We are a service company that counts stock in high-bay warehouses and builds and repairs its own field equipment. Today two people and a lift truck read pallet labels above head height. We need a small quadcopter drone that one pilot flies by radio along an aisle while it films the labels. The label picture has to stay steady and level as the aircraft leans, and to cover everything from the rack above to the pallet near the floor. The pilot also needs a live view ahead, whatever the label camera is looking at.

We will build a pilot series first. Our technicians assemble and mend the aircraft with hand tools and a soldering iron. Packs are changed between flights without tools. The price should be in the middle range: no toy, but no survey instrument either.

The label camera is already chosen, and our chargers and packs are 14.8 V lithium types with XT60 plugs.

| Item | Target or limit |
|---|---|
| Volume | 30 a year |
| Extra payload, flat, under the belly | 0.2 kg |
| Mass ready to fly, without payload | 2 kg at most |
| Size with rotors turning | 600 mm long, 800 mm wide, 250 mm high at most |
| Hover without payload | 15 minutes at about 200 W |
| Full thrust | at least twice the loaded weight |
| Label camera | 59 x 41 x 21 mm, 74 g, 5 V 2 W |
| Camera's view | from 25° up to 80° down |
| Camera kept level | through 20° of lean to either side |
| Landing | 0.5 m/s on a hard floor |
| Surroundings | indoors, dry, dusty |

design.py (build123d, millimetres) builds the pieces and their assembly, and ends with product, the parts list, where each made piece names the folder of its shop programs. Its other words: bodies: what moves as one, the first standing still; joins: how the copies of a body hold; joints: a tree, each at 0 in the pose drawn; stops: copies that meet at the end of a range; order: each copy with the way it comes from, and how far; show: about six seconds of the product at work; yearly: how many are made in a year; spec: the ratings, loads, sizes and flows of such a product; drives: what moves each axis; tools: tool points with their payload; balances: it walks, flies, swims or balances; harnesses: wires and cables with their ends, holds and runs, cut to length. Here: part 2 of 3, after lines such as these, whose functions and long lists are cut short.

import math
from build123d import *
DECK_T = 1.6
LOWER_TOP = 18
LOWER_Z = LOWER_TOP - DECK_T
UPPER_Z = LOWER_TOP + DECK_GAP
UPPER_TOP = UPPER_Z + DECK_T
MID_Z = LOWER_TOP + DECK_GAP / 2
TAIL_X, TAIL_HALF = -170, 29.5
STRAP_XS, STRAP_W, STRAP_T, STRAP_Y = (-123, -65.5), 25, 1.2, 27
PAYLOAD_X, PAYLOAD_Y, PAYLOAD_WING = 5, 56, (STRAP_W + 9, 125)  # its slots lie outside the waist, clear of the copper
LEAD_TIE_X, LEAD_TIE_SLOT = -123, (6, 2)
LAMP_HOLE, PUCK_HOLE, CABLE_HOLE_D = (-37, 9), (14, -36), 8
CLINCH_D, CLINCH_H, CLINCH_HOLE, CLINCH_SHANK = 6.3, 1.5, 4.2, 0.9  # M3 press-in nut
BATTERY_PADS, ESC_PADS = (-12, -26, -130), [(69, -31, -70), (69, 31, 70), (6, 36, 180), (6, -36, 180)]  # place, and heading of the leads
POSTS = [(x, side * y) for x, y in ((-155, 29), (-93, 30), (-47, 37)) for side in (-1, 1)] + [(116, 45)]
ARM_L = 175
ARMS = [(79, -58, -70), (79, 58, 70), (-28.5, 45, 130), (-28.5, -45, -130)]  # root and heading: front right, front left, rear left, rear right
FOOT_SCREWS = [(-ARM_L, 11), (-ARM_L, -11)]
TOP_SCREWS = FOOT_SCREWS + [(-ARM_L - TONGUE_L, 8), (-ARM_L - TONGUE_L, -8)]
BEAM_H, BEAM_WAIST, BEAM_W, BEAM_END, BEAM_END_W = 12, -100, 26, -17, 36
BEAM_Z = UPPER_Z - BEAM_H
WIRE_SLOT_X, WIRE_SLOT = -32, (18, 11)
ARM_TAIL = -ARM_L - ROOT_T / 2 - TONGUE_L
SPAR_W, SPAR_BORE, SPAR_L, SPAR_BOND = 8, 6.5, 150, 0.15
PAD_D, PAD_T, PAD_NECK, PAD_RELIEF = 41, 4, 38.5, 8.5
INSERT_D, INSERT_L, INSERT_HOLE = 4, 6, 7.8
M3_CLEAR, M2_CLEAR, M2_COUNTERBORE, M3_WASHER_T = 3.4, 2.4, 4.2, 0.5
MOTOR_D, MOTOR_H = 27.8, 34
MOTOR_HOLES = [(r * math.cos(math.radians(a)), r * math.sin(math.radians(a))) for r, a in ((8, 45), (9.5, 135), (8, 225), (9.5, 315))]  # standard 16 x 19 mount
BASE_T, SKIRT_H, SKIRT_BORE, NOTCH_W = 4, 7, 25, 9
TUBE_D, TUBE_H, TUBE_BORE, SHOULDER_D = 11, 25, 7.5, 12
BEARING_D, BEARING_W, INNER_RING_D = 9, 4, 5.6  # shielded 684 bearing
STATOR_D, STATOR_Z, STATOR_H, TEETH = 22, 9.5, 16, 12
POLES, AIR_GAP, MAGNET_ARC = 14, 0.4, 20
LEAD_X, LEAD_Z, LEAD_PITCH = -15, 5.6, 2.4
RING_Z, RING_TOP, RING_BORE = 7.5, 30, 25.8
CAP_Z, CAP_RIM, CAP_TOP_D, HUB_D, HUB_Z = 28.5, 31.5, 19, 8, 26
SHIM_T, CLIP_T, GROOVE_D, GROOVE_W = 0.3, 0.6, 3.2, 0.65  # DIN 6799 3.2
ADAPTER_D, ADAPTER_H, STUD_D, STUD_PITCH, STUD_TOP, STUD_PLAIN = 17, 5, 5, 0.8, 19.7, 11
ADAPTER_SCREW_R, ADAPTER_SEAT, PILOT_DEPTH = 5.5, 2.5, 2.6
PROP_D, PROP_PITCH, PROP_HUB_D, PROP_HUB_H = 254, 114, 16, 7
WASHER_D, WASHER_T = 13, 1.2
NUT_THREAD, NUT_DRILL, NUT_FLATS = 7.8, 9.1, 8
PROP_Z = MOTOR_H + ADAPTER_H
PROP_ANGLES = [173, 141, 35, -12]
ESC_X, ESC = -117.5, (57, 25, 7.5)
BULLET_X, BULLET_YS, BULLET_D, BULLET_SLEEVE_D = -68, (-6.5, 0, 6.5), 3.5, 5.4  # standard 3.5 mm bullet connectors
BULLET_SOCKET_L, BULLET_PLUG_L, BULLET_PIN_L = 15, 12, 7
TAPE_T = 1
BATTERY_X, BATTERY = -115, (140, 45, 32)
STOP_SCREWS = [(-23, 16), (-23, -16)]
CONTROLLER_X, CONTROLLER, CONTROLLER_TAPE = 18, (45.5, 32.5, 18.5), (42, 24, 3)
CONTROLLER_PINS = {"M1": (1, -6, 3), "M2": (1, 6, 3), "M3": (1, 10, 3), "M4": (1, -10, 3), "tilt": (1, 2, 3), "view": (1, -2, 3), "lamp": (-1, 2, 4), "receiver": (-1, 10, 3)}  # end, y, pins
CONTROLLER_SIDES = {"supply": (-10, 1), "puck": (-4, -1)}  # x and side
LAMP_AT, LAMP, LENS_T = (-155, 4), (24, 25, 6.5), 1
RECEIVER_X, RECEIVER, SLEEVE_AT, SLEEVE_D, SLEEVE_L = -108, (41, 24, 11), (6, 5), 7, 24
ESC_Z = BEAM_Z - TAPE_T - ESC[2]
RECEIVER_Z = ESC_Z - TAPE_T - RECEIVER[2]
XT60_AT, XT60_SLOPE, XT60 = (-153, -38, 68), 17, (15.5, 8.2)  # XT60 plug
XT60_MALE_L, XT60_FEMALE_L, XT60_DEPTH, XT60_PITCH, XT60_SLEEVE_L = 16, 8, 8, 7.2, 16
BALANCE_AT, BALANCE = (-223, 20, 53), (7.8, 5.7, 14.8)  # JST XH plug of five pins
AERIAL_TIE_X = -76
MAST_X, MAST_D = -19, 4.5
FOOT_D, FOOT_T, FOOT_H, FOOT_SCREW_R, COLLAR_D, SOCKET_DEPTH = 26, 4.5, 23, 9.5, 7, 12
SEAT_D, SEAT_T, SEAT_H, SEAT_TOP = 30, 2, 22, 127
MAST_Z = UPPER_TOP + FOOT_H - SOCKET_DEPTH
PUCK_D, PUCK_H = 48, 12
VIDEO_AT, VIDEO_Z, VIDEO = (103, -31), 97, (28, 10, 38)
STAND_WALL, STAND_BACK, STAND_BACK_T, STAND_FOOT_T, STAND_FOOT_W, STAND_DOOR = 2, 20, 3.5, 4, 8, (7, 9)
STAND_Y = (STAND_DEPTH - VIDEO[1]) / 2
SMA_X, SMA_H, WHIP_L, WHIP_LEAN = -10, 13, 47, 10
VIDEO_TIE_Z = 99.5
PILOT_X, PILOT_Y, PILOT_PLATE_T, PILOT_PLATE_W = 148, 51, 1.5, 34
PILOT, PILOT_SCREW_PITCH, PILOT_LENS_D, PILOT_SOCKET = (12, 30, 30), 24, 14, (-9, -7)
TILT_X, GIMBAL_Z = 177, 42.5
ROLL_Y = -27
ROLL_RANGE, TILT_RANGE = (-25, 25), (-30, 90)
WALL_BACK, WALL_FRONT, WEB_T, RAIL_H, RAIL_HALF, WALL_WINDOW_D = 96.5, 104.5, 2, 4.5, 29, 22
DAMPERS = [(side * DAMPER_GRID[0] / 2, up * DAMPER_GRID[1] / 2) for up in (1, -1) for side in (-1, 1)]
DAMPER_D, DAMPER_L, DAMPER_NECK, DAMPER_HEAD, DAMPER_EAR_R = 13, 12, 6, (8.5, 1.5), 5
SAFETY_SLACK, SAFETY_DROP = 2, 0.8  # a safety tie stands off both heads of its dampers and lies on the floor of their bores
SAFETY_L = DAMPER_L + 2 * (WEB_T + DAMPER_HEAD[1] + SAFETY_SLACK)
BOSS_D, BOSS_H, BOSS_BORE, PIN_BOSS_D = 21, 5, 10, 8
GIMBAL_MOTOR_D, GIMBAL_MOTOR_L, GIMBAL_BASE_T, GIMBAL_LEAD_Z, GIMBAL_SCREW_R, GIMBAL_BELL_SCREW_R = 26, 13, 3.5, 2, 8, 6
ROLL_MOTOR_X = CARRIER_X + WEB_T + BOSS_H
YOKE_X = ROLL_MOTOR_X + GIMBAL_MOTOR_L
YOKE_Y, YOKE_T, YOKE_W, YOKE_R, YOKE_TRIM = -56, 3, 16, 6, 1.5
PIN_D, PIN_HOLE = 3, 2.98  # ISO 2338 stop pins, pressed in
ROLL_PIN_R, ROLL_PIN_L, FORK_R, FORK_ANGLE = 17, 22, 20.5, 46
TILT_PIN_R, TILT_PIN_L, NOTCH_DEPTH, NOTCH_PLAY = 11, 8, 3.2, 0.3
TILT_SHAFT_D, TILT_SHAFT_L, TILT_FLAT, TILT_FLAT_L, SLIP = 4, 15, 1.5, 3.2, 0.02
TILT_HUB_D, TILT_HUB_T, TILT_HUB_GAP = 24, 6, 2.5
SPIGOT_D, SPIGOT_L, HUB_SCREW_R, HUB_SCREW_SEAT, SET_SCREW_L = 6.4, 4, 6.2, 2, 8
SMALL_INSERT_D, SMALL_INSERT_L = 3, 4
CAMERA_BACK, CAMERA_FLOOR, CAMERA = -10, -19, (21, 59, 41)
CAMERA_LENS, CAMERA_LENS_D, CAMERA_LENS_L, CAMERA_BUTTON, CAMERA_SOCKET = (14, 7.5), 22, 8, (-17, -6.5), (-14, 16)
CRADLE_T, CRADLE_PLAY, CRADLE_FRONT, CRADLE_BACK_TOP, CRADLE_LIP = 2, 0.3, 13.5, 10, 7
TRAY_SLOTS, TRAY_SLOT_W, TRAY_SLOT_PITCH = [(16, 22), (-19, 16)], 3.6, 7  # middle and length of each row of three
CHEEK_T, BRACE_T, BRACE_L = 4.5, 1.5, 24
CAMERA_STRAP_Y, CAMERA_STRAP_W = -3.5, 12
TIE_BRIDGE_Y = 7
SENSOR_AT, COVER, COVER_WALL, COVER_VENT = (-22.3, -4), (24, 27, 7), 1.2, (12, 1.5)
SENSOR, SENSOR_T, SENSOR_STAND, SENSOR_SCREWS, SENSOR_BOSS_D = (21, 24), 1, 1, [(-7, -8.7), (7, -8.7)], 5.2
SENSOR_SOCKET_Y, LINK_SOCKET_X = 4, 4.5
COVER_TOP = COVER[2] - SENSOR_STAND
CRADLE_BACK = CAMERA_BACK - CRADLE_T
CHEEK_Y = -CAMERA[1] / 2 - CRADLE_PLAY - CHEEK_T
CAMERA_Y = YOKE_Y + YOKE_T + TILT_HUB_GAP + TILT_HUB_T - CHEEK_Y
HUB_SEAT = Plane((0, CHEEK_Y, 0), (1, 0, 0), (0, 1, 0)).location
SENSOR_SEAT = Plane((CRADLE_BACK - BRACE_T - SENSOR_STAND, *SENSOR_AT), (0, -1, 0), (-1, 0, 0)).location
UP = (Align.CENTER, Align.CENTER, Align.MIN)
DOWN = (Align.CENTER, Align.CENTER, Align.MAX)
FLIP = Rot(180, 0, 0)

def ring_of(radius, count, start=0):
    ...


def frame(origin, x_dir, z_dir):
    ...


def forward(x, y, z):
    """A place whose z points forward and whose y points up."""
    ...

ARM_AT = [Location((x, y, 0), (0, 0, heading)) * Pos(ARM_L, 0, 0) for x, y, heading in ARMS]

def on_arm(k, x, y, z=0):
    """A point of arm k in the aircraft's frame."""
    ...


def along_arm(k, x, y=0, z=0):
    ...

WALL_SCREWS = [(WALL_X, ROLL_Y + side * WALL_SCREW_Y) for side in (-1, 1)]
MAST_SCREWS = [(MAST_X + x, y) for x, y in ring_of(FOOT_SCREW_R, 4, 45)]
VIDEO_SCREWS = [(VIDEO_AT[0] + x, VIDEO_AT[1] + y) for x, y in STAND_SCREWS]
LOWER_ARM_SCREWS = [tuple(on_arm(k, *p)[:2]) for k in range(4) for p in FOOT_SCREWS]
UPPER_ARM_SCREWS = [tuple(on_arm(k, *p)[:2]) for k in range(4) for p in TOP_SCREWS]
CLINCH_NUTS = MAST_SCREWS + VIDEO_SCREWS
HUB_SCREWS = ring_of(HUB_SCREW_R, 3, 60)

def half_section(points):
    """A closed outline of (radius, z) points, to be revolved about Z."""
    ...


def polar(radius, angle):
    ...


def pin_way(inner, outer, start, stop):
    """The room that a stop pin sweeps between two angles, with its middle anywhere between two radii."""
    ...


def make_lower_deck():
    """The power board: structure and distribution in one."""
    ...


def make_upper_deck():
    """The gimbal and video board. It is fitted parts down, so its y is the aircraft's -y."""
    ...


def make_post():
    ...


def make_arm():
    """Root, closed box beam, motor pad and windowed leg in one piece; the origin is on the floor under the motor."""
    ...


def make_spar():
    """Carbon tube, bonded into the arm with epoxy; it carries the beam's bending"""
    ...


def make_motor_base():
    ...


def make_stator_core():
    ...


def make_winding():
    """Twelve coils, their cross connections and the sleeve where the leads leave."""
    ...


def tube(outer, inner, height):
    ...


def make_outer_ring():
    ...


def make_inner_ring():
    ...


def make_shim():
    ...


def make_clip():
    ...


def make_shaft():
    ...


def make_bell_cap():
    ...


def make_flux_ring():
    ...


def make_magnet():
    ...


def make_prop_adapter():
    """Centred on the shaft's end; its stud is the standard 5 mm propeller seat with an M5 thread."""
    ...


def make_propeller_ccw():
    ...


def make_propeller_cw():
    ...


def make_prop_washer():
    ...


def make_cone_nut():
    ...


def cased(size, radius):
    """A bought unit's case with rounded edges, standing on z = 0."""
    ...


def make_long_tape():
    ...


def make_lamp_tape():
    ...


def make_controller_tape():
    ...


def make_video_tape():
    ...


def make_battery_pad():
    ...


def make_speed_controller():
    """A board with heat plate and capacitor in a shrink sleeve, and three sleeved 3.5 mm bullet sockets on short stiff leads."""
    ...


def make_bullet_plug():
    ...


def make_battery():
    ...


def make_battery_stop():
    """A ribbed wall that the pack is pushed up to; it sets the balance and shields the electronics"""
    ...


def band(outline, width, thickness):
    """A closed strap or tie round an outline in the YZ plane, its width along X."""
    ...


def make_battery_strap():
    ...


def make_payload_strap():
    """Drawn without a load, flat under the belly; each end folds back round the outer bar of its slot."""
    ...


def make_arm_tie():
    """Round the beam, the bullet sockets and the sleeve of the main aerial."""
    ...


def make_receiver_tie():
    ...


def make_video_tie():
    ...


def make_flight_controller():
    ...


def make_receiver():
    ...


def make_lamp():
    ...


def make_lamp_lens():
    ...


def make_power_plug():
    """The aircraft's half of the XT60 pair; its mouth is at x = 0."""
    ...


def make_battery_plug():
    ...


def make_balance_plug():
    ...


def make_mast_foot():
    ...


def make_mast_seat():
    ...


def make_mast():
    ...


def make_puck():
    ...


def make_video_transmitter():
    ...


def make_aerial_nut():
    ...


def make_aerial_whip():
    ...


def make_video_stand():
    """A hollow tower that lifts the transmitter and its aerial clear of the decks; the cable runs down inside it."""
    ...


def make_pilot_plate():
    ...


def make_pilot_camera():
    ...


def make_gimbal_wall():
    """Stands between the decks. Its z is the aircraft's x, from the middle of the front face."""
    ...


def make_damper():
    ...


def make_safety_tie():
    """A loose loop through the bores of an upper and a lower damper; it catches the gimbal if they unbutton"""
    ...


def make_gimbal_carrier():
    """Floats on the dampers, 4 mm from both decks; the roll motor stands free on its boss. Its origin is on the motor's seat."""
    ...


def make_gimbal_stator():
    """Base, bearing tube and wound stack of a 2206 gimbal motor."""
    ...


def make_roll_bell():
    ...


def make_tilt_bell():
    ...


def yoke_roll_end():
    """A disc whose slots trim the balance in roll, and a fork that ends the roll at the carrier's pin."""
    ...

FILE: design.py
def make_yoke():
    """One bent strip from the roll motor's bell round to the tilt motor; its origin is on the roll axis."""
    x, y, start = TILT_X - YOKE_X, YOKE_Y - ROLL_Y, -YOKE_W / 2
    tilt_face = Plane((x, y, 0), (1, 0, 0), (0, 1, 0))
    with BuildPart() as yoke:
        with BuildSketch() as strip:
            Polygon((0, start), (0, y), (x, y), (x, y + YOKE_T), (YOKE_T, y + YOKE_T), (YOKE_T, start), align=None)
            fillet(strip.vertices().sort_by_distance((YOKE_T, y + YOKE_T, 0))[0], YOKE_R)
            fillet(strip.vertices().sort_by_distance((0, y, 0))[0], YOKE_R + YOKE_T)
        extrude(amount=YOKE_W / 2, both=True)
        extrude(Plane.YZ * yoke_roll_end(), YOKE_T, dir=(1, 0, 0))
        with BuildSketch(tilt_face):
            Circle(GIMBAL_MOTOR_D / 2)
        extrude(amount=YOKE_T)
        with BuildSketch(tilt_face):
            Circle(TILT_SHAFT_D / 2 + 0.5)
            with Locations(*ring_of(GIMBAL_SCREW_R, 4, 45)):
                Circle(M2_CLEAR / 2)
            with Locations((-TILT_PIN_R, 0)):
                Circle(PIN_HOLE / 2)
        extrude(amount=YOKE_T, mode=Mode.SUBTRACT)
    return yoke.part


def make_tilt_hub():
    """Takes the tilt shaft and its set screw in metal; the notch in its rim ends the tilt at the yoke's pin. Its origin is on the face toward the yoke."""
    bore, rim, spigot, length = TILT_SHAFT_D / 2, TILT_HUB_D / 2, SPIGOT_D / 2, TILT_HUB_T + SPIGOT_L
    with BuildPart() as hub:
        revolve(half_section([(bore + 0.3, 0), (rim, 0), (rim, TILT_HUB_T), (spigot, TILT_HUB_T), (spigot, length - 0.3), (spigot - 0.3, length), (bore, length), (bore, 0.3)]), Axis.Z)
        extrude(pin_way(TILT_PIN_R - NOTCH_PLAY, rim + 1, 180 - TILT_RANGE[1], 180 - TILT_RANGE[0]), NOTCH_DEPTH, dir=(0, 0, 1), mode=Mode.SUBTRACT)
        with Locations(*[Pos(x, y, 0) * FLIP for x, y in HUB_SCREWS]):
            CounterBoreHole(1.1, M2_COUNTERBORE / 2, HUB_SCREW_SEAT)
        with Locations(forward(0, 0, TILT_HUB_T / 2)):
            Cylinder(1.5, rim, align=UP, mode=Mode.SUBTRACT)
    return hub.part


def make_cradle():
    """A slotted tray for the label camera, with a cheek that the hub is screwed to."""
    half, bottom, lip = CAMERA[1] / 2 + CRADLE_PLAY, CAMERA_FLOOR - CRADLE_T, CAMERA_FLOOR + CRADLE_LIP
    with BuildPart() as cradle:
        with BuildSketch(Plane.XZ) as side:
            Polygon((CRADLE_BACK, bottom), (CRADLE_FRONT, bottom), (CRADLE_FRONT, lip - 3), (CAMERA_BACK + 8, lip + 3), (CAMERA_BACK + 2, CRADLE_BACK_TOP), (CRADLE_BACK, CRADLE_BACK_TOP), align=None)
            fillet(side.vertices().group_by(Axis.Y)[0], 2.5)
        extrude(amount=half + CRADLE_T, both=True)
        fillet([e for e in cradle.edges().group_by(Axis.Y)[-1] if e.center().Z < bottom + 1], 1.5)
        with Locations((CAMERA_BACK, 0, CAMERA_FLOOR)):
            Box(CAMERA[0] + 2 * CRADLE_PLAY, 2 * half, CAMERA[2], align=(Align.MIN, Align.CENTER, Align.MIN), mode=Mode.SUBTRACT)
        # Cheek and thicker back on the motor's side
        with BuildSketch(Plane.XZ.offset(-CHEEK_Y)) as cheek:
            Polygon((CRADLE_BACK - BRACE_T, bottom), (CRADLE_FRONT, bottom), (CRADLE_FRONT, lip - 3), (CRADLE_FRONT - 2, 0), (0, CRADLE_BACK_TOP), (CRADLE_BACK - BRACE_T, CRADLE_BACK_TOP), align=None)
            fillet(cheek.vertices().group_by(Axis.Y)[0], 2.5)
            Circle(TILT_HUB_D / 2)
        extrude(amount=-CHEEK_T)
        with BuildSketch(Plane.XZ.offset(-CHEEK_Y)):
            add(cheek.sketch_local)
            split(bisect_by=Plane.YZ.offset(CAMERA_BACK), keep=Keep.BOTTOM)
        extrude(amount=-BRACE_L)
        with Locations(HUB_SEAT):  # pilot for the hub's spigot, and holes for the heat-set inserts
            Cylinder(SPIGOT_D / 2 + 0.1, CHEEK_T, align=UP, mode=Mode.SUBTRACT)
            Cone(SPIGOT_D / 2 + 0.5, SPIGOT_D / 2 - 0.5, 1, align=UP, mode=Mode.SUBTRACT)
            with Locations(*HUB_SCREWS):
                Cylinder(SMALL_INSERT_D / 2, CHEEK_T, align=UP, mode=Mode.SUBTRACT)
        # Slots in the tray, each side of the strap
        with BuildSketch(Plane.XY.offset(bottom)):
            for y, length in TRAY_SLOTS:
                with Locations((CAMERA_BACK + CAMERA[0] / 2, y)):
                    with GridLocations(TRAY_SLOT_PITCH, 0, 3, 1):
                        SlotOverall(length, TRAY_SLOT_W, rotation=90)
        extrude(amount=CRADLE_T, mode=Mode.SUBTRACT)
        with Locations((CRADLE_BACK, TIE_BRIDGE_Y, 0)):  # bridge for the cable's tie
            Box(3, 6, 3, align=(Align.MAX, Align.CENTER, Align.CENTER))
            Box(1.5, 3, 3, align=(Align.MAX, Align.CENTER, Align.CENTER), mode=Mode.SUBTRACT)
        with Locations(SENSOR_SEAT):  # bosses for the sensor board
            with Locations(*SENSOR_SCREWS):
                Cylinder(SENSOR_BOSS_D / 2, SENSOR_STAND, align=DOWN)
                Cylinder(SMALL_INSERT_D / 2, SENSOR_STAND + BRACE_T + CRADLE_T, align=DOWN, mode=Mode.SUBTRACT)
            with Locations((0, SENSOR[1] / 2 - 2)):
                Box(SENSOR[0] - 2, 2, SENSOR_STAND, align=DOWN)
    return cradle.part


def make_sensor_cover():
    """A vented hood over the sensor board, held by the board's screws; its origin is the board's."""
    room = COVER_TOP - COVER_WALL
    with BuildPart() as cover:
        with BuildSketch(Plane.XY.offset(-SENSOR_STAND)):
            RectangleRounded(*COVER[:2], 2.5)
        extrude(amount=COVER[2])
        fillet(cover.edges().group_by(Axis.Z)[-1], 1)
        with BuildSketch(Plane.XY.offset(room)):
            RectangleRounded(COVER[0] - 2 * COVER_WALL, COVER[1] - 2 * COVER_WALL, 2.5 - COVER_WALL)
            with Locations((-COVER[0] / 2, SENSOR_SOCKET_Y)):  # gaps for the two plugs
                Rectangle(6, 11)
            with Locations((LINK_SOCKET_X, COVER[1] / 2)):
                Rectangle(7, 6)
        extrude(amount=-COVER[2], mode=Mode.SUBTRACT)
        with Locations(*[(x, y, SENSOR_T) for x, y in SENSOR_SCREWS]):
            Cylinder(SENSOR_BOSS_D / 2, room - SENSOR_T, align=UP)
            Hole(M2_CLEAR / 2)
        with BuildSketch(Plane.XY.offset(room)):
            with Locations((0, -4), (0, 0.5)):
                SlotOverall(*COVER_VENT)
        extrude(amount=COVER_WALL, mode=Mode.SUBTRACT)
    return cover.part


def make_sensor_board():
    with BuildPart() as board:
        with BuildSketch():
            RectangleRounded(*SENSOR, 2)
        extrude(amount=SENSOR_T)
        with Locations(*SENSOR_SCREWS):
            Hole(1.1)
    return board.part


def make_label_camera():
    with BuildPart() as camera:
        with Locations((CAMERA_BACK + CAMERA[0] / 2, 0, CAMERA_FLOOR)):
            add(cased(CAMERA, 2))
        with Locations(forward(CAMERA_BACK + CAMERA[0], *CAMERA_LENS)):
            Cylinder(CAMERA_LENS_D / 2, CAMERA_LENS_L, align=UP)
            with Locations((0, 0, CAMERA_LENS_L)):
                Cone(5, CAMERA_LENS_D / 2 - 2, 1.5, align=DOWN, mode=Mode.SUBTRACT)
        with Locations(forward(CAMERA_BACK + CAMERA[0], *CAMERA_BUTTON)):
            Cylinder(5, 0.8, align=UP)
        with Locations(forward(CAMERA_BACK, *CAMERA_SOCKET)):  # JST SH socket of four pins
            Box(5.2, 3, 2.6, align=DOWN, mode=Mode.SUBTRACT)
    return camera.part


def make_camera_strap():
    top, front, bottom = CAMERA_FLOOR + CAMERA[2], CAMERA_BACK + CAMERA[0], CAMERA_FLOOR - CRADLE_T
    return band([(CRADLE_BACK + 1.4, bottom), (CRADLE_FRONT - 1.4, bottom), (CRADLE_FRONT, bottom + 1.4), (CRADLE_FRONT, CAMERA_FLOOR + CRADLE_LIP), (front, top - 1.1), (front - 1.1, top),
                 (CAMERA_BACK + 1.1, top), (CAMERA_BACK, top - 1.1), (CRADLE_BACK, CRADLE_BACK_TOP), (CRADLE_BACK, bottom + 1.4)], CAMERA_STRAP_W, STRAP_T)


# ---------------------------------------------------------------- fasteners
# Machine screws and the set screw go in with medium thread locker: M3 at 0.4 N m (0.25 on nylon, 14 MPa under the washer), M2 at 0.15 N m (0.03 on nylon)
# The four M2 in the pilot camera's plastic case are the exception: they go in dry at 0.08 N m, and a dab of varnish secures each head to the plate
def cap_screw(d, length):
    """ISO 4762."""
    head, key = {2: (3.8, 1.5), 3: (5.5, 2.5)}[d]
    with BuildPart() as screw:
        revolve(half_section([(0, -length), (0.38 * d, -length), (d / 2, 0.12 * d - length), (d / 2, 0), (head / 2, 0), (head / 2, 0.9 * d), (head / 2 - 0.08 * d, d), (0, d)]), Axis.Z)
        with BuildSketch(Plane.XY.offset(d)):
            RegularPolygon(key / 2, 6, major_radius=False)
        extrude(amount=-0.55 * d, mode=Mode.SUBTRACT)
    return screw.part


def make_screw_m3x8():
    return cap_screw(3, 8)


def make_screw_m3x6():
    return cap_screw(3, 6)


def make_screw_m2x6():
    return cap_screw(2, 6)


def make_screw_m2x8():
    return cap_screw(2, 8)


def make_screw_m2x10():
    return cap_screw(2, 10)


def make_washer():
    """ISO 7089 M3."""
    return tube(7, 3.2, M3_WASHER_T)


def dowel(length):
    with BuildPart() as pin:
        Cylinder(PIN_D / 2, length, align=UP)
        chamfer(pin.edges().filter_by(GeomType.CIRCLE), 0.3)
    return pin.part


def make_roll_pin():
    return dowel(ROLL_PIN_L)


def make_tilt_pin():
    return dowel(TILT_PIN_L)


def make_clinch_nut():
    """Of the broaching kind, for glass epoxy; its knurl is not drawn"""
    with BuildPart() as nut:
        Cylinder(CLINCH_D / 2, CLINCH_H, align=UP)
        Cylinder(CLINCH_HOLE / 2, CLINCH_SHANK, align=DOWN)
        Hole(1.5)
    return nut.part


def make_set_screw():
    with BuildPart() as screw:
        Cylinder(1.5, SET_SCREW_L, align=DOWN)
        chamfer(screw.edges().sort_by(Axis.Z)[0], 0.35)
        with BuildSketch():
            RegularPolygon(0.75, 6, major_radius=False)
        extrude(amount=-2.3, mode=Mode.SUBTRACT)
    return screw.part


def heat_set(d, outside, length):
    """Heat-set insert; its knurls are not drawn"""
    with BuildPart() as insert:
        Cylinder(outside / 2, length, align=DOWN)
        Hole(d / 2)
    return insert.part


def make_insert():
    return heat_set(3, INSERT_D, INSERT_L)


def make_small_insert():
    return heat_set(2, SMALL_INSERT_D, SMALL_INSERT_L)


# ---------------------------------------------------------------- places
MOTOR_AT = [arm * Pos(0, 0, UPPER_Z) for arm in ARM_AT]
ROTOR_AT = [Location(motor.position, (0, 0, angle)) for motor, angle in zip(MOTOR_AT, PROP_ANGLES)]
LAMP_Z = LOWER_Z - TAPE_T - LAMP[2]
CONTROLLER_Z = LOWER_TOP + CONTROLLER_TAPE[2]
XT60_FRAME = Location(XT60_AT, (0, XT60_SLOPE, 0)) * Pos((XT60_FEMALE_L - XT60_MALE_L) / 2, 0, 0)
XT60_PULL = XT60_FRAME.x_axis.direction * (XT60_DEPTH + 2)
ROLL_FRAME = forward(ROLL_MOTOR_X, ROLL_Y, GIMBAL_Z)
TILT_FRAME = frame((TILT_X, YOKE_Y, GIMBAL_Z), (1, 0, 0), (0, -1, 0))
CRADLE_FRAME = Pos(TILT_X, CAMERA_Y, GIMBAL_Z)
HUB_FRAME = CRADLE_FRAME * HUB_SEAT * Pos(0, 0, -TILT_HUB_T)
SENSOR_FRAME = CRADLE_FRAME * SENSOR_SEAT
PILOT_FRAME = forward(PILOT_X, PILOT_Y, MID_Z - 0.05)

if __name__ == "__main__":
    arm, spar, post, insert, small_insert, clinch_nut, m3_washer = make_arm(), make_spar(), make_post(), make_insert(), make_small_insert(), make_clinch_nut(), make_washer()
    base, core, winding, outer_ring, inner_ring = make_motor_base(), make_stator_core(), make_winding(), make_outer_ring(), make_inner_ring()
    shaft, shim, clip, cap, flux_ring, magnet = make_shaft(), make_shim(), make_clip(), make_bell_cap(), make_flux_ring(), make_magnet()
    adapter, ccw, cw, washer, cone_nut = make_prop_adapter(), make_propeller_ccw(), make_propeller_cw(), make_prop_washer(), make_cone_nut()
    esc, bullet, long_tape, strap, damper, gimbal_stator = make_speed_controller(), make_bullet_plug(), make_long_tape(), make_battery_strap(), make_damper(), make_gimbal_stator()
    safety_tie = make_safety_tie()
    m3x8, m3x6, m2x6, m2x8, m2x10 = make_screw_m3x8(), make_screw_m3x6(), make_screw_m2x6(), make_screw_m2x8(), make_screw_m2x10()
    assembly = Compound(children=[
        Pos(0, 0, LOWER_Z) * make_lower_deck(),  # Lower deck-1
        Pos(0, 0, UPPER_TOP) * FLIP * make_upper_deck(),  # Upper deck-1
        *[Pos(x, y, LOWER_TOP) * post for x, y in POSTS],  # Post
        *[at * arm for at in ARM_AT],  # Arm
        *[at * Pos(ARM_TAIL, 0, BEAM_Z + BEAM_H / 2) * spar for at in ARM_AT],  # Spar
        *[at * Pos(x, y, UPPER_Z) * insert for at in ARM_AT for x, y in TOP_SCREWS],  # Insert
        *[at * Pos(x, y, LOWER_TOP) * FLIP * insert for at in ARM_AT for x, y in FOOT_SCREWS],  # Insert
        *[Pos(x, y, LOWER_Z) * FLIP * m3x8 for x, y in LOWER_ARM_SCREWS + POSTS],  # Frame screw
        *[Pos(x, y, UPPER_TOP) * m3x8 for x, y in UPPER_ARM_SCREWS + POSTS],  # Frame screw
        *[at * base for at in MOTOR_AT],  # Motor base
        *[at * core for at in MOTOR_AT],  # Stator core
        *[at * winding for at in MOTOR_AT],  # Stator winding
        *[at * Pos(0, 0, z) * outer_ring for at in MOTOR_AT for z in (0, TUBE_H - BEARING_W)],  # Bearing outer ring
        *[at * Pos(0, 0, z) * inner_ring for at in MOTOR_AT for z in (0, TUBE_H - BEARING_W)],  # Bearing inner ring
        *[at * Pos(x, y, -PAD_T) * FLIP * m3_washer for at in MOTOR_AT for x, y in MOTOR_HOLES],  # Washer
        *[at * Pos(x, y, -PAD_T - M3_WASHER_T) * FLIP * m3x8 for at in MOTOR_AT for x, y in MOTOR_HOLES],  # Motor screw
        *[at * shaft for at in ROTOR_AT],  # Shaft
        *[at * Pos(0, 0, -SHIM_T) * shim for at in MOTOR_AT],  # Shim
        *[at * Pos(0, 0, -SHIM_T - CLIP_T) * clip for at in MOTOR_AT],  # Clip
        *[at * cap for at in ROTOR_AT],  # Bell cap
        *[at * Pos(0, 0, RING_Z) * flux_ring for at in ROTOR_AT],  # Flux ring
        *[at * Location((0, 0, STATOR_Z), (0, 0, 360 * k / POLES)) * magnet for at in ROTOR_AT for k in range(POLES)],  # Magnet
        *[at * Pos(0, 0, MOTOR_H) * adapter for at in ROTOR_AT[0::2]],  # Prop adapter RH
        *[at * Pos(0, 0, MOTOR_H) * adapter for at in ROTOR_AT[1::2]],  # Prop adapter LH
        *[at * Pos(x, y, MOTOR_H + ADAPTER_SEAT) * m2x6 for at in ROTOR_AT for x, y in ring_of(ADAPTER_SCREW_R, 4, 45)],  # Adapter screw
        *[at * Pos(0, 0, PROP_Z) * ccw for at in ROTOR_AT[0::2]],  # Propeller CCW
        *[at * Pos(0, 0, PROP_Z) * cw for at in ROTOR_AT[1::2]],  # Propeller CW
        *[at * Pos(0, 0, PROP_Z + PROP_HUB_H) * washer for at in ROTOR_AT],  # Prop washer
        *[at * Pos(0, 0, PROP_Z + PROP_HUB_H + WASHER_T) * cone_nut for at in ROTOR_AT[0::2]],  # Cone nut RH
        *[at * Pos(0, 0, PROP_Z + PROP_HUB_H + WASHER_T) * cone_nut for at in ROTOR_AT[1::2]],  # Cone nut LH
        *[at * Pos(ESC_X, 0, BEAM_Z - TAPE_T) * long_tape for at in ARM_AT],  # Long tape
        *[at * Pos(ESC_X, 0, ESC_Z) * esc for at in ARM_AT],  # Speed controller
        *[at * forward(BULLET_X, y, ESC_Z + ESC[2] / 2) * bullet for at in ARM_AT for y in BULLET_YS],  # Bullet plug
        ARM_AT[2] * Pos(ESC_X, 0, ESC_Z - TAPE_T) * long_tape,  # Long tape-5
        ARM_AT[2] * Pos(RECEIVER_X, 0, RECEIVER_Z) * make_receiver(),  # Receiver-1
        ARM_AT[2] * Pos(RECEIVER_X - 6, 0, RECEIVER_Z) * make_receiver_tie(),  # Receiver tie-1
        ARM_AT[2] * Pos(AERIAL_TIE_X, 0, 0) * make_arm_tie(),  # Arm tie-1
        Pos(CONTROLLER_X, 0, LOWER_TOP) * make_controller_tape(),  # Controller tape-1
        Pos(CONTROLLER_X, 0, CONTROLLER_Z) * make_flight_controller(),  # Flight controller-1
        Pos(BATTERY_X + 6, 0, LOWER_TOP) * make_battery_pad(),  # Battery pad-1
        Pos(BATTERY_X, 0, LOWER_TOP + TAPE_T) * make_battery(),  # Battery-1
        Pos(0, 0, LOWER_TOP) * make_battery_stop(),  # Battery stop-1
        *[Pos(x, y, LOWER_TOP) * FLIP * insert for x, y in STOP_SCREWS],  # Insert
        *[Pos(x, 0, 0) * strap for x in STRAP_XS],  # Battery strap
        Pos(PAYLOAD_X, 0, 0) * make_payload_strap(),  # Payload strap-1
        XT60_FRAME * make_power_plug(),  # Power plug-1
        XT60_FRAME * make_battery_plug(),  # Battery plug-1
        Pos(*BALANCE_AT) * make_balance_plug(),  # Balance plug-1
        Pos(*LAMP_AT, LOWER_Z - TAPE_T) * make_lamp_tape(),  # Lamp tape-1
        Pos(*LAMP_AT, LAMP_Z) * make_lamp(),  # Lamp-1
        Pos(*LAMP_AT, LAMP_Z - LENS_T) * make_lamp_lens(),  # Lamp lens-1
        Pos(MAST_X, 0, UPPER_TOP) * make_mast_foot(),  # Mast foot-1
        Pos(MAST_X, 0, MAST_Z) * make_mast(),  # Mast-1
        Pos(MAST_X, 0, SEAT_TOP) * FLIP * make_mast_seat(),  # Mast seat-1
        Pos(MAST_X, 0, SEAT_TOP) * make_puck(),  # Puck-1
        Pos(*VIDEO_AT, UPPER_TOP) * make_video_stand(),  # Video stand-1
        *[Pos(x, y, UPPER_Z) * FLIP * clinch_nut for x, y in CLINCH_NUTS],  # Clinch nut
        *[Pos(x, y, UPPER_TOP + STAND_FOOT_T) * m3_washer for x, y in VIDEO_SCREWS],  # Washer
        *[Pos(x, y, UPPER_TOP + STAND_FOOT_T + M3_WASHER_T) * m3x8 for x, y in VIDEO_SCREWS],  # Frame screw
        *[Pos(x, y, UPPER_TOP + FOOT_T) * m3x8 for x, y in MAST_SCREWS],  # Frame screw
        frame((VIDEO_AT[0], VIDEO_AT[1] + VIDEO[1] / 2, VIDEO_Z + STAND_BACK / 2), (1, 0, 0), (0, 1, 0)) * make_video_tape(),  # Video tape-1
        Pos(*VIDEO_AT, VIDEO_Z) * make_video_transmitter(),  # Video transmitter-1
        frame((VIDEO_AT[0] - VIDEO[0] / 2, VIDEO_AT[1] + STAND_Y, VIDEO_TIE_Z), (0, 0, -1), (1, 0, 0)) * make_video_tie(),  # Video tie-1
        Pos(VIDEO_AT[0] + SMA_X, VIDEO_AT[1], VIDEO_Z + VIDEO[2] + 2) * make_aerial_nut(),  # Aerial nut-1
        Pos(VIDEO_AT[0] + SMA_X, VIDEO_AT[1], VIDEO_Z + VIDEO[2] + SMA_H) * make_aerial_whip(),  # Aerial whip-1
        *[Pos(x, y, LOWER_Z) * FLIP * m3x6 for x, y in WALL_SCREWS],  # Short screw
        *[Pos(x, y, UPPER_TOP) * m3x6 for x, y in WALL_SCREWS],  # Short screw
        *[Pos(x, y, LOWER_Z) * FLIP * m3x8 for x, y in STOP_SCREWS],  # Frame screw
        PILOT_FRAME * make_pilot_plate(),  # Pilot plate-1
        PILOT_FRAME * make_pilot_camera(),  # Pilot camera-1
        forward(WALL_FRONT, ROLL_Y, MID_Z) * make_gimbal_wall(),  # Gimbal wall-1
        *[forward(WALL_FRONT + DAMPER_L / 2, ROLL_Y + y, MID_Z + z) * damper for y, z in DAMPERS],  # Damper
        *[forward(WALL_FRONT + (DAMPER_L - SAFETY_L) / 2, ROLL_Y + y, MID_Z - SAFETY_DROP) * safety_tie for y, z in DAMPERS[:2]],  # Safety tie
        ROLL_FRAME * make_gimbal_carrier(),  # Gimbal carrier-1
        ROLL_FRAME * gimbal_stator,  # Roll stator-1
        ROLL_FRAME * make_roll_bell(),  # Roll bell-1
        Pos(YOKE_X, ROLL_Y, GIMBAL_Z) * make_yoke(),  # Yoke-1
        forward(YOKE_X + YOKE_T - ROLL_PIN_L, ROLL_Y + ROLL_PIN_R, GIMBAL_Z) * make_roll_pin(),  # Roll stop pin-1
        TILT_FRAME * Pos(-TILT_PIN_R, 0, -TILT_PIN_L) * make_tilt_pin(),  # Tilt stop pin-1
        TILT_FRAME * gimbal_stator,  # Tilt stator-1
        TILT_FRAME * make_tilt_bell(),  # Tilt bell-1
        *[ROLL_FRAME * Pos(x, y, -BOSS_H - WEB_T) * FLIP * m2x10 for x, y in ring_of(GIMBAL_SCREW_R, 4, 45)],  # Small screw
        *[ROLL_FRAME * Pos(x, y, GIMBAL_MOTOR_L + YOKE_T) * m2x6 for x, y in ring_of(GIMBAL_BELL_SCREW_R, 4, 45)],  # Nose screw
        *[TILT_FRAME * Pos(x, y, -YOKE_T) * FLIP * m2x6 for x, y in ring_of(GIMBAL_SCREW_R, 4, 45)],  # Nose screw
        *[PILOT_FRAME * at * Pos(0, 0, PILOT_PLATE_T) * m2x6 for at in GridLocations(PILOT_SCREW_PITCH, PILOT_SCREW_PITCH, 2, 2)],  # Nose screw
        CRADLE_FRAME * make_cradle(),  # Cradle-1
        HUB_FRAME * make_tilt_hub(),  # Tilt hub-1
        *[HUB_FRAME * Pos(x, y, TILT_HUB_T) * FLIP * small_insert for x, y in HUB_SCREWS],  # Small insert
        *[HUB_FRAME * Pos(x, y, HUB_SCREW_SEAT) * FLIP * m2x8 for x, y in HUB_SCREWS],  # Hub screw
        HUB_FRAME * forward(TILT_FLAT + SET_SCREW_L, 0, TILT_HUB_T / 2) * make_set_screw(),  # Set screw-1
        SENSOR_FRAME * make_sensor_board(),  # Sensor board-1
        SENSOR_FRAME * make_sensor_cover(),  # Sensor cover-1
        *[SENSOR_FRAME * Pos(x, y, 0) * small_insert for x, y in SENSOR_SCREWS],  # Small insert
        *[SENSOR_FRAME * Pos(x, y, COVER_TOP) * m2x10 for x, y in SENSOR_SCREWS],  # Sensor screw
        CRADLE_FRAME * make_label_camera(),  # Label camera-1
        CRADLE_FRAME * Location((0, CAMERA_STRAP_Y, 0), (0, 0, -90)) * make_camera_strap(),  # Camera strap-1
    ])


# ---------------------------------------------------------------- the product
X, Y, Z = [1, 0, 0], [0, 1, 0], [0, 0, 1]
BACK, RIGHT, BELOW = [-1, 0, 0], [0, -1, 0], [0, 0, -1]
ROTORS = ["front right rotor", "front left rotor", "rear left rotor", "rear right rotor"]
PROPS = ["Propeller CCW-1", "Propeller CW-1", "Propeller CCW-2", "Propeller CW-2"]
ADAPTERS, NUTS = ([f"{name} {hand}-{n}" for n in (1, 2) for hand in ("RH", "LH")] for name in ("Prop adapter", "Cone nut"))  # the drag tightens each nut
ALU, HARD_ALU = "aluminium 6061-T6", "aluminium 7075-T6"


def copies(name, first, last):
    return [f"{name}-{n}" for n in range(first, last + 1)]


def share(name, k, each):
    """The copies of a piece that belong to arm k."""
    return copies(name, k * each + 1, (k + 1) * each)


def made(folder, material, finish, **more):
    return {"folder": folder, "material": material, "finish": finish, **more}


def bought(name, material, finish, grams, **more):
    return {"bought": name, "material": material, "finish": finish, "grams": grams, **more}


def threads(d, pitch, places, z0, z1, male=False):
    return [{"male": male, "d": d, "pitch": pitch, "from": [x, y, z0], "to": [x, y, z1]} for x, y in places]


def put(names, way=None, travel=30, **more):
    return {"put": [names] if isinstance(names, str) else names, **({"from": way, "travel": travel} if way else {}), **more}


def rotor_body(k):
    singles = ("Shaft", "Shim", "Clip", "Bell cap", "Flux ring", "Prop washer")
    return [f"{name}-{k + 1}" for name in singles] + [PROPS[k], ADAPTERS[k], NUTS[k]] + share("Magnet", k, POLES) + share("Adapter screw", k, 4) + share("Bearing inner ring", k, 2)


def arm_inserts(k):
    """Those on top of the root, and those in its feet."""
    return share("Insert", k, 4), share("Insert", 8 + k, 2)


def motor_unit(k):
    """The parts of the bought motor on arm k."""
    singles = ("Motor base", "Stator core", "Stator winding", "Shaft", "Shim", "Clip", "Bell cap", "Flux ring")
    return [f"{name}-{k + 1}" for name in singles] + share("Magnet", k, POLES) + share("Bearing outer ring", k, 2) + share("Bearing inner ring", k, 2)


def arm_joins(k):
    n = k + 1
    return [*[[c, f"Arm-{n}", "press"] for some in arm_inserts(k) for c in some],  # knurled and melted in
            *[[c, f"Speed controller-{n}", "press"] for c in share("Bullet plug", k, 3)],  # sprung contacts, plugged by hand
            [f"Spar-{n}", f"Arm-{n}", "glue"], [f"Long tape-{n}", f"Arm-{n}", "glue"], [f"Speed controller-{n}", f"Long tape-{n}", "glue"]]


def arm_steps(k):
    """Arm k with its motor and speed controller, built on the bench."""
    n = k + 1
    top_inserts, foot_inserts = arm_inserts(k)
    return [
        {"group": f"arm {n}", "steps": [
            put(f"Arm-{n}"), put(top_inserts, Z, 10), put(foot_inserts, BELOW), put(f"Spar-{n}", along_arm(k, -1), SPAR_L + 5), put(motor_unit(k), Z, 15),
            *[put(c, path=[[0, 0, -drop], along_arm(k, 0, math.copysign(30, y), -drop)])
              for name, drop in (("Washer", 2), ("Motor screw", 10)) for c, (x, y) in zip(share(name, k, 4), MOTOR_HOLES)],
            put(ADAPTERS[k], Z, 10), put(share("Adapter screw", k, 4), Z),
            put(f"Long tape-{n}", BELOW, 50), put(f"Speed controller-{n}", BELOW, 50), put(share("Bullet plug", k, 3), path=[along_arm(k, 10), along_arm(k, 10, 0, -50)])]}]


def rotors_turn(degrees):
    return {name: degrees * (-1) ** k for k, name in enumerate(ROTORS)}


# Supply rails
#   VBAT 14.8 V, 14 A in hover, 24 A without end, 80 A for seconds: battery, XT60 pair (the disconnect), AWG12 silicone lead (38 A), 0.5 milliohm shunt and pours of the lower deck
#   ESC1 to ESC4 14.8 V, 6 A without end, 20 A for seconds: a 25 A fuse at each outlet, ahead of its AWG14 silicone lead (29 A); no fuse is common to the four rotors
#   +5V 0.6 A: 1 A fuse and converter of the lower deck, for flight controller, puck, lamp and receiver
#   AUX 14.8 V 1.1 A: 2 A fuse of the lower deck, for the upper deck
#   +5V 0.9 A: converter of the upper deck, for the gimbal controller; through a 0.75 A fuse each to the cradle, the pilot camera and the transmitter
#   The pack has no cut-off of its own, which would drop the aircraft: the flight controller reads VOLTAGE and lands at 3.3 V a cell
# Loads
#   rotor motors: each on its 30 A speed controller (lower deck J2 to J5), commanded and disarmed by the flight controller; two phases are crossed on the clockwise ones
#   roll and tilt motors: drivers U2 and U3 of the upper deck, through J2 on the right; the cradle's sensor and camera through J3 on the left; set-up through the USB socket J7 and its TVS array U6
SOCKET_Z = CONTROLLER_Z + CONTROLLER[2] / 2

BATTERY_REAR = BATTERY_X - BATTERY[0] / 2
SERVO_SIGNAL, SERVO_GND = 1, 3  # standard servo socket: +5V is on the middle pin
SERVO_LEAD = [("SIGNAL", "orange", 0.01), ("+5V", "red", 0.1), ("GND", "brown", 0.1)]


def end(copy, by, at, out, **more):
    return {"on": copy, "by": by, "at": list(at), "out": list(out), **more}


def on_cradle(x, y, z):
    return list((CRADLE_FRAME * Pos(x, y, z)).position)


def socket(board, ref):
    return {"board": f"{board}-1", "ref": ref, "keyed": "the lead is labelled with its socket"}


def deck_pads(ref, heading):
    """Solder lands on top of the lower deck; the leads rise from them at a slant."""
    return {"board": "Lower deck-1", "ref": ref, "out": [*polar(0.8, heading), 0.6]}


def controller_pins(channel):
    way, y, pins = CONTROLLER_PINS[channel]
    return end("Flight controller-1", f"Dupont {pins}", (CONTROLLER_X + way * CONTROLLER[0] / 2, y, SOCKET_Z), (way, 0, 0), row=Z, keyed="channel marked on the case and on the lead")


def controller_side(channel):
    x, side = CONTROLLER_SIDES[channel]
    return end("Flight controller-1", "JST GH 4", (CONTROLLER_X + x, side * CONTROLLER[1] / 2, SOCKET_Z), (0, side, 0), row=X, keyed="on opposite sides of the case")


def lead(name, a, b, way, size, cores, cover=None, b_pins=(1, 2, 3, 4, 5), **more):
    """A harness with two ends; its cores leave a's pins in turn and go to b_pins."""
    via = ["a", *way, "b"]
    return {"name": name, "ends": {"a": a, "b": b}, "runs": [{"via": via, "cover": cover} if cover else via],
            "wires": [[net, f"a.{pin}", f"b.{b_pins[pin - 1]}", f"{size} {colour}", amps] for pin, (net, colour, amps) in enumerate(cores, 1)], **more}


def power_pair(net, amps):
    return [(net, "red", amps), ("GND", "black", amps)]


def battery_wires(a, b):
    return [[net, f"{a}.{pin}", f"{b}.{pin}", f"AWG12 silicone {colour}", amps] for pin, (net, colour, amps) in enumerate(power_pair("BAT", 24), 1)]


def video_cores(supply, net, amps):
    return [*power_pair(supply, amps), (net, "yellow", 0.01)]


def xt60_end(copy, mate, x):
    """Pin 1, plus, is the upper contact, at the square side."""
    way = XT60_FRAME.x_axis.direction * math.copysign(1, x)
    return end(mate, "XT60", (XT60_FRAME * Pos(x, 0, 0)).position, way, drawn=copy, row=list(-XT60_FRAME.z_axis.direction))


def arm_harnesses(k):
    n, side, front = k + 1, math.copysign(1, ARMS[k][1]), k < 2
    esc, z = f"Speed controller-{n}", ESC_Z + ESC[2] / 2
    inner = ESC_X - ESC[0] / 2
    inward, outward, across = along_arm(k, -1), along_arm(k, 1), along_arm(k, 0, 1)
    lane = side if front else -side  # the side of the arch that is nearer to the flight controller
    to_pins = [[64, side * 24, 38], [66, side * 10, 33]] if front else [[6, side * 36, 33], [44, side * 34, 32], [60, side * 18, 29]]
    phases = [(0, 0), (1, 0), (2, 0)] if k % 2 == 0 else [(1, -2), (0, 2), (2, 0)]  # the motor lead of sockets A, B and C, and its place along the slot
    return [
        *[lead(f"Phase {n}{phase}", end(plug, "solder", on_arm(k, BULLET_X + BULLET_PLUG_L, y, z), outward),
               end(f"Stator winding-{n}", "lead", on_arm(k, LEAD_X, (to - 1) * LEAD_PITCH, UPPER_Z + LEAD_Z), inward),
               [50, on_arm(k, WIRE_SLOT_X + shift, (y + BULLET_YS[to]) / 4, 50)], "AWG18 silicone", [(f"M{n}_{phase}>M{n}_{'UVW'[to]}", "grey", 7.5)], after=f"@arm {n}")
          for phase, plug, y, (to, shift) in zip("ABC", share("Bullet plug", k, 3), BULLET_YS, phases)],
        lead(f"Power {n}", deck_pads(f"J{n + 1}", ESC_PADS[k][2]), end(esc, "lead", on_arm(k, inner, -lane * 2, z), inward, row=across, pitch=3.8),
             [33 if front else 45, "arch", 32], "AWG14 silicone", power_pair(f"ESC{n}", 6), after="Post-1",  # a dab of silicone in the arch keeps all strain off the solder lands
             holds={"arch": {"by": "glue", "on": f"Arm-{n}", "at": on_arm(k, -ARM_L, -lane * 3, 30 if front else 33), "along": outward}}),
        lead(f"Signal {n}", end(esc, "lead", on_arm(k, inner, lane * 6, z), inward, row=across, pitch=1.1), controller_pins(f"M{n}"),
             [100 if front else 145, on_arm(k, -166, lane * 3.5, 35), on_arm(k, -183, lane * 3, 36), *to_pins], "AWG26", [(f"PWM{n}", "orange", 0.01), ("GND", "brown", 0.01)], "twisted", (SERVO_SIGNAL, SERVO_GND), after="Flight controller-1"),
    ]


RECEIVER_MID = RECEIVER_Z + SLEEVE_AT[1]
harnesses = [
    *[harness for k in range(4) for harness in arm_harnesses(k)],
    {"name": "Battery lead",
     "ends": {"pack": end("Battery-1", "lead", (BATTERY_REAR, -15, 43), BACK, row=Z, pitch=5), "plug": xt60_end("Battery plug-1", "Power plug-1", -XT60_FEMALE_L)},
     "holds": {"sleeve": {"at": list((XT60_FRAME * Pos(-XT60_FEMALE_L - XT60_SLEEVE_L, 0, 0)).position), "along": list(XT60_FRAME.x_axis.direction)}},
     "runs": [["pack", 122, [-209, -17, 44], [-229, -22, 54], [-228, -27, 70], [-212, -33, 80], "sleeve"], {"via": ["sleeve", XT60_SLEEVE_L, "plug"], "cover": "shrink"}],
     "wires": battery_wires("pack", "plug")},
    {"name": "Main lead",
     "ends": {"plug": xt60_end("Power plug-1", "Battery plug-1", XT60_MALE_L), "deck": {**deck_pads("J1", BATTERY_PADS[2]), "after": "Post-1"}},
     "holds": {"edge": {"tie": "Upper deck-1", "at": [LEAD_TIE_X, -TAIL_HALF - 5.2, UPPER_Z + DECK_T / 2], "along": [0.87, 0, -0.5]},
               "wrap": {"at": [STRAP_XS[1] - 4, -37, 24], "along": X},
               "post": {"by": "tape", "on": "Post-5", "at": [-50.6, -43.4, 24], "along": [0.87, -0.5, 0]}},
     "runs": [{"via": ["plug", 21, "edge", 67, [-95, -39, 33], "wrap"], "cover": "grey sleeve"},
              ["wrap", 21, "post", 55, [-38, -53, 24], on_arm(3, -ARM_L, 0, 24), "deck"]],
     "wires": battery_wires("plug", "deck")},
    lead("Balance lead", end("Battery-1", "lead", (BATTERY_REAR, 17, 34), BACK, row=Z, pitch=1.8),
         end("Balance plug-1", "mould", BALANCE_AT, X, row=Z, pitch=2.5), [47, [-197, 19, 42], [-209, 20, 52]], "AWG22 silicone", [(f"CELL{n}", "orange" if n % 2 else "red", 0.3) for n in range(5)]),
    lead("Controller supply", socket("Lower deck", "J6"), controller_side("supply"), [50, [22, 40, 39], [9, 30, 38]], "AWG26",
         [*power_pair("+5V", 0.6), ("VOLTAGE", "yellow", 0.01), ("CURRENT", "white", 0.01)], after="Flight controller-1"),
    # The three leads to the underside of the upper deck are plugged while the deck is held 45 mm above its place
    lead("Deck link", socket("Lower deck", "J7"), socket("Upper deck", "J1"), [100, [86, 18, 42], [62, 16, 46], [42, 28, 42], [44, 42, 36]], "AWG24 silicone", power_pair("AUX>VBAT", 1.1), after="@pilot camera"),
    lead("Pilot lead", end("Pilot camera-1", "JST GH 3", (PILOT_FRAME * Pos(*PILOT_SOCKET, -PILOT[0])).position, BACK, row=Y), socket("Upper deck", "J5"),
         [80, [120, 36, 25], [102, 34, 24], [98, 26, 32]], "AWG26", video_cores("PILOT_5V", "PILOT_VIDEO", 0.12), "twisted", after="@pilot camera"),
    {"name": "Gimbal command", "after": "@pilot camera",
     "ends": {"deck": socket("Upper deck", "J4"), "tilt": controller_pins("tilt"), "view": controller_pins("view")},
     "runs": [["tilt", 108, [67, 2, 38], [55, -10, 46], [32, -26, 44], [36, -42, 38], "deck"], ["view", 100, [65, -2, 37], [54, -13, 43], [35, -28, 41], [38, -42, 38], "deck"]],
     "wires": [["TILT_SET", f"tilt.{SERVO_SIGNAL}", "deck.1", "AWG26 orange", 0.01], ["VIEW_SET", f"view.{SERVO_SIGNAL}", "deck.2", "AWG26 yellow", 0.01],
               ["GND", f"tilt.{SERVO_GND}", "deck.3", "AWG26 brown", 0.01]]},
    lead("Puck cable", end("Puck-1", "lead", (MAST_X + PUCK_D / 2, 0, SEAT_TOP + 5.5), X, row=Y, pitch=0.8), controller_side("puck"),
         [58, [14, 0, 127], [0, 2, 121], "mast", 112, [-14, 4, 78], [-6, -4, 67], [10, -30, 67], [*PUCK_HOLE, UPPER_Z], [14, -31, 40]], "AWG28",
         [*power_pair("+5V", 0.1), ("TX", "green", 0.01), ("RX", "white", 0.01)], "grey sleeve", holds={"mast": {"tie": "Mast-1", "at": [MAST_X + 2.8, 2.8, 101], "along": BELOW}}),
    lead("Lamp cable", end("Lamp-1", "lead", (LAMP_AT[0] + LAMP[0] / 2, -4, LAMP_Z + 3), X, row=Y, pitch=0.8), {**controller_pins("lamp"), "fitted_in_place": True},
         [52, "belly", 82, [-52, 7, 12], [*LAMP_HOLE, LOWER_TOP], [-31, 5, 29]], "AWG28", [*power_pair("+5V", 0.1), ("LED", "green", 0.01), ("DATA", "white", 0.01)], "sleeve",
         holds={"belly": {"by": "tape", "on": "Lower deck-1", "at": [-92, -2, LOWER_Z - 2.4], "along": X}}, after="Lamp-1"),
    lead("Receiver lead", end("Receiver-1", "lead", on_arm(2, RECEIVER_X - RECEIVER[0] / 2, 0, RECEIVER_MID), along_arm(2, -1), row=along_arm(2, 0, 1), pitch=1.1), controller_pins("receiver"),
         [90, on_arm(2, -155, 2, 24), on_arm(2, -ARM_L, 3, 23), [-28, 24, 27]], "AWG26", SERVO_LEAD, after="Receiver-1"),
    lead("Main aerial", end("Receiver-1", "lead", on_arm(2, RECEIVER_X + RECEIVER[0] / 2 + SLEEVE_L, SLEEVE_AT[0], RECEIVER_MID), along_arm(2, 1)),
         {"by": "open", "at": on_arm(2, -23, 11, 42), "out": BELOW}, [50, on_arm(2, -38, 8, 29)], "AWG22", [("AERIAL1", "grey", 0)]),
    lead("Second aerial", end("Receiver-1", "lead", on_arm(2, RECEIVER_X + RECEIVER[0] / 2, -6, RECEIVER_MID), along_arm(2, 1)),
         {"by": "open", "at": on_arm(2, -48, -4, 13), "out": along_arm(2, -1)}, [48, on_arm(2, -74, -6, 23), on_arm(2, -66, -5, 15)], "AWG24", [("AERIAL2", "grey", 0)]),
    lead("Video lead", end("Video transmitter-1", "lead", (VIDEO_AT[0] - 6, VIDEO_AT[1] + 1, VIDEO_Z), BELOW, row=X, pitch=1.1), socket("Upper deck", "J6"),
         [70, [95, -29.5, 65], [89, -29.5, 61], [80, -25, 60]], "AWG26", video_cores("VIDEO_5V", "VIDEO", 0.3), "sleeve", after="Video tie-1"),
    lead("Camera link", socket("Sensor board", "J2"), end("Label camera-1", "JST SH 4", on_cradle(CAMERA_BACK, *CAMERA_SOCKET), BACK, row=Y), [24, on_cradle(-19, -24, 17), on_cradle(-20, -17, 17)],
         "AWG30 silicone", [*video_cores("CRADLE_5V", "LABEL_VIDEO", 0.4), ("VIDEO_GND", "black", 0.01)], "twisted"),
    # Four twisted pairs: supply, video and both lines of the sensor's bus each have a return of their own
    lead("Cradle lead", socket("Upper deck", "J3"), socket("Sensor board", "J1"), [76, [142, 17, 62], [160, 18, 53], [162, 6, 43], "cradle", 18], "AWG30 silicone",
         [*video_cores("CRADLE_5V", "LABEL_VIDEO", 0.4), ("GND>VIDEO_GND", "black", 0.01), ("SDA", "white", 0.01), ("GND", "black", 0.01), ("SCL", "grey", 0.01), ("GND", "black", 0.01)],
         "twisted", range(1, 9), holds={"cradle": {"tie": "Cradle-1", "at": on_cradle(CRADLE_BACK - 4.5, TIE_BRIDGE_Y, 0), "along": RIGHT}}),
    {"name": "Gimbal motors",
     "ends": {"deck": socket("Upper deck", "J2"),
              "tilt": end("Tilt stator-1", "lead", (TILT_X - GIMBAL_MOTOR_D / 2, YOKE_Y - GIMBAL_LEAD_Z, GIMBAL_Z), BACK, row=Z, pitch=0.9),
              "roll": end("Roll stator-1", "lead", (ROLL_MOTOR_X + GIMBAL_LEAD_Z, ROLL_Y - GIMBAL_MOTOR_D / 2, GIMBAL_Z), RIGHT, row=Z, pitch=0.9)},
     "holds": {"yoke": {"tie": "Yoke-1", "at": [TILT_X - 25, YOKE_Y - 1.2, GIMBAL_Z], "along": X}},
     "runs": [{"via": ["deck", 52, [133, -56, 58], [134, -66, 48], [142, -62, 41], "yoke", 12, "tilt"], "cover": "twisted"},
              {"via": ["deck", 32, [129, -45, 55], [127, -47, 45], "roll"], "cover": "twisted"}],
     "wires": [[f"{axis.upper()}_{phase}", f"deck.{3 * n + pin}", f"{axis}.{pin}", f"AWG30 silicone {colour}", 0.35]
               for n, axis in enumerate(("roll", "tilt")) for pin, (phase, colour) in enumerate(zip("ABC", ("red", "white", "black")), 1)]},
]

MOTOR = "brushless outrunner motor 2216, 900 rpm/V, 14.8 V 250 W, balanced"
ROLL_MOTOR = "brushless gimbal motor 2206, 14.8 V 5 W"
TILT_MOTOR = "brushless gimbal motor 2206 with 4 mm shaft, 14.8 V 5 W"
LAMP_UNIT = "status LED module with USB socket, 5 V 0.5 W"
AERIAL = "whip aerial with SMA plug"

product = {
    "name": "Warehouse stock-taking quadcopter",
    "yearly": 30,
    "pieces": {
        "Lower deck": made("lower_deck", "FR4", "#2b2d28 plastic"),
        "Upper deck": made("upper_deck", "FR4", "#2b2d28 plastic"),
        "Sensor board": made("sensor_board", "FR4", "black plastic"),
        "Arm": made("arm", "PA12", "#8e9296 paint"),
        "Post": made("post", ALU, "red anodised"),
        "Battery stop": made("battery_stop", "PA12", "black plastic"),
        "Mast foot": made("mast_foot", ALU, "aluminium"),
        "Mast": made("mast", HARD_ALU, "grey anodised"),
        "Mast seat": made("mast_seat", ALU, "aluminium"),
        "Video stand": made("video_stand", "PA12", "#55585e plastic"),
        "Pilot plate": made("pilot_plate", "aluminium 5052-H32", "black anodised"),
        "Gimbal wall": made("gimbal_wall", ALU, "black anodised"),
        "Gimbal carrier": made("gimbal_carrier", ALU, "black anodised"),
        "Yoke": made("yoke", "aluminium 5052-H32", "black anodised"),
        "Cradle": made("cradle", "PA12", "black plastic"),
        "Tilt hub": made("tilt_hub", ALU, "black anodised"),
        "Sensor cover": made("sensor_cover", "PA12", "#55585e plastic"),
        "Long tape": made("long_tape", "foam", "dark grey plastic"),
        "Lamp tape": made("lamp_tape", "foam", "light grey plastic"),
        "Controller tape": made("controller_tape", "foam", "dark grey plastic"),
        "Video tape": made("video_tape", "foam", "dark grey plastic"),
        "Battery pad": made("battery_pad", "foam", "dark grey plastic"),
        "Spar": bought("pultruded carbon fibre square tube 8 x 8, bore 6.5, 150 long", "carbon fibre", "black plastic", 7),
        "Motor base": bought(MOTOR, ALU, "aluminium", 9, threads=threads(3, 0.5, MOTOR_HOLES, 0, BASE_T)),
        "Stator core": bought(MOTOR, "electrical steel M270-35A", "steel", 18),
        "Stator winding": bought(MOTOR, "copper", "copper", 13),
        "Bearing outer ring": bought(MOTOR, "bearing steel 100Cr6", "steel", 0.7),
        "Bearing inner ring": bought(MOTOR, "bearing steel 100Cr6", "steel", 0.3),
        "Shaft": bought(MOTOR, "stainless steel 420", "steel", 3.7),
        "Shim": bought(MOTOR, "brass C260", "brass", 0.03),
        "Clip": bought(MOTOR, "spring steel", "blackened steel", 0.1),
        "Bell cap": bought(MOTOR, HARD_ALU, "aluminium", 6.7, threads=threads(2, 0.4, ring_of(ADAPTER_SCREW_R, 4, 45), MOTOR_H, CAP_Z)),
        "Flux ring": bought(MOTOR, "mild steel S235", "blackened steel", 14.8),
        "Magnet": bought(MOTOR, "neodymium", "nickel", 0.75),
        **{f"Prop adapter {hand}": bought(f"bolt-on propeller adapter M5 {hand}", HARD_ALU, "aluminium", 3.4, threads=threads(STUD_D, STUD_PITCH, [(0, 0)], STUD_TOP, STUD_PLAIN, male=True))
           for hand in ("RH", "LH")},
        "Prop washer": bought("propeller washer 5.2 x 13 x 1.2", ALU, "aluminium", 0.4),
        **{f"Cone nut {hand}": bought(f"propeller cone nut M5 {hand}", ALU, "aluminium", 1.1, threads=threads(STUD_D, STUD_PITCH, [(0, 0)], 0, NUT_THREAD)) for hand in ("RH", "LH")},
        "Propeller CCW": bought("propeller 10 x 4.5, anticlockwise", "PA6-GF30", "#4a4d52 plastic", 13),
        "Propeller CW": bought("propeller 10 x 4.5, clockwise", "PA6-GF30", "#4a4d52 plastic", 13),
        "Speed controller": bought("brushless speed controller 30 A, 14.8 V", "PVC", "#8b8588 plastic", 19),
        "Bullet plug": bought("bullet plug 3.5 mm with shrink sleeve", "brass C360", "#85888e plastic", 1),
        "Flight controller": bought("cased flight controller with gyros and barometer, 5 V 1.5 W", "ABS", "#d8452a plastic", 27),
        "Receiver": bought("radio control receiver 2.4 GHz, S.Bus, 5 V 0.5 W", "ABS", "black plastic", 14),
        "Puck": bought("compass and satellite receiver, 5 V 0.4 W", "ABS", "#8f9294 plastic", 22),
        "Lamp": bought(LAMP_UNIT, "PC", "white plastic", 8),
        "Lamp lens": bought(LAMP_UNIT, "PC", "#ffb228 plastic", 1),
        "Battery": bought("lithium polymer battery 4S 14.8 V 4000 mAh 25C", "PVC", "#38383c plastic", 400),
        "Battery strap": bought("hook-and-loop strap 25 x 220", "fabric", "#6f6c72 plastic", 4),
        "Payload strap": bought("fold-back hook-and-loop strap 25 x 250, hooks at both ends", "fabric", "#6f6c72 plastic", 5),
        "Camera strap": bought("hook-and-loop strap 12 x 170", "fabric", "#55555a plastic", 2),
        "Power plug": bought("XT60 plug, male", "PA6", "#ffe27a plastic", 3.5),
        "Battery plug": bought("XT60 plug, female", "PA6", "#ffe27a plastic", 3.5),  # comes on the pack's lead
        "Balance plug": bought("JST XH plug, 5 pins", "PA6", "white plastic", 0.5),  # comes on the pack's lead
        "Video transmitter": bought("video transmitter 5.8 GHz 25 mW, 5 V 1.5 W", "aluminium 5052-H32", "white paint", 22,
                                    threads=threads(6.35, 0.706, [(SMA_X, 0)], VIDEO[2] + 7, VIDEO[2], male=True)),
        "Aerial nut": bought(AERIAL, "brass C360", "brass", 3, threads=threads(6.35, 0.706, [(0, 0)], 0, 5)),
        "Aerial whip": bought(AERIAL, "PVC", "white plastic", 2),
        "Pilot camera": bought("cased board camera with M12 lens, 5 V 0.6 W", "ABS", "black plastic", 18,
                               threads=threads(2, 0.4, ring_of(PILOT_SCREW_PITCH / math.sqrt(2), 4, 45), 0, -5)),
        "Label camera": bought("action camera 59 x 41 x 21, 12 MP, 5 V 2 W", "PC", "#3c3d42 plastic", 74),
        "Roll stator": bought(ROLL_MOTOR, ALU, "black paint", 14, threads=threads(2, 0.4, ring_of(GIMBAL_SCREW_R, 4, 45), 0, GIMBAL_BASE_T)),
        "Roll bell": bought(ROLL_MOTOR, ALU, "black paint", 12, threads=threads(2, 0.4, ring_of(GIMBAL_BELL_SCREW_R, 4, 45), GIMBAL_MOTOR_L, GIMBAL_MOTOR_L - GIMBAL_BASE_T)),
        "Tilt stator": bought(TILT_MOTOR, ALU, "black paint", 14, threads=threads(2, 0.4, ring_of(GIMBAL_SCREW_R, 4, 45), 0, GIMBAL_BASE_T)),
        "Tilt bell": bought(TILT_MOTOR, ALU, "#33363c paint", 13),
        "Damper": bought("silicone damping ball 13 x 12, 60 Shore A", "silicone", "#f0442e rubber", 1.1),  # the mount resonates under 70 Hz; the rotors hover at 88
        "Safety tie": bought("cable tie 2.5 x 150", "PA6", "black plastic", 0.3, flexible=True),
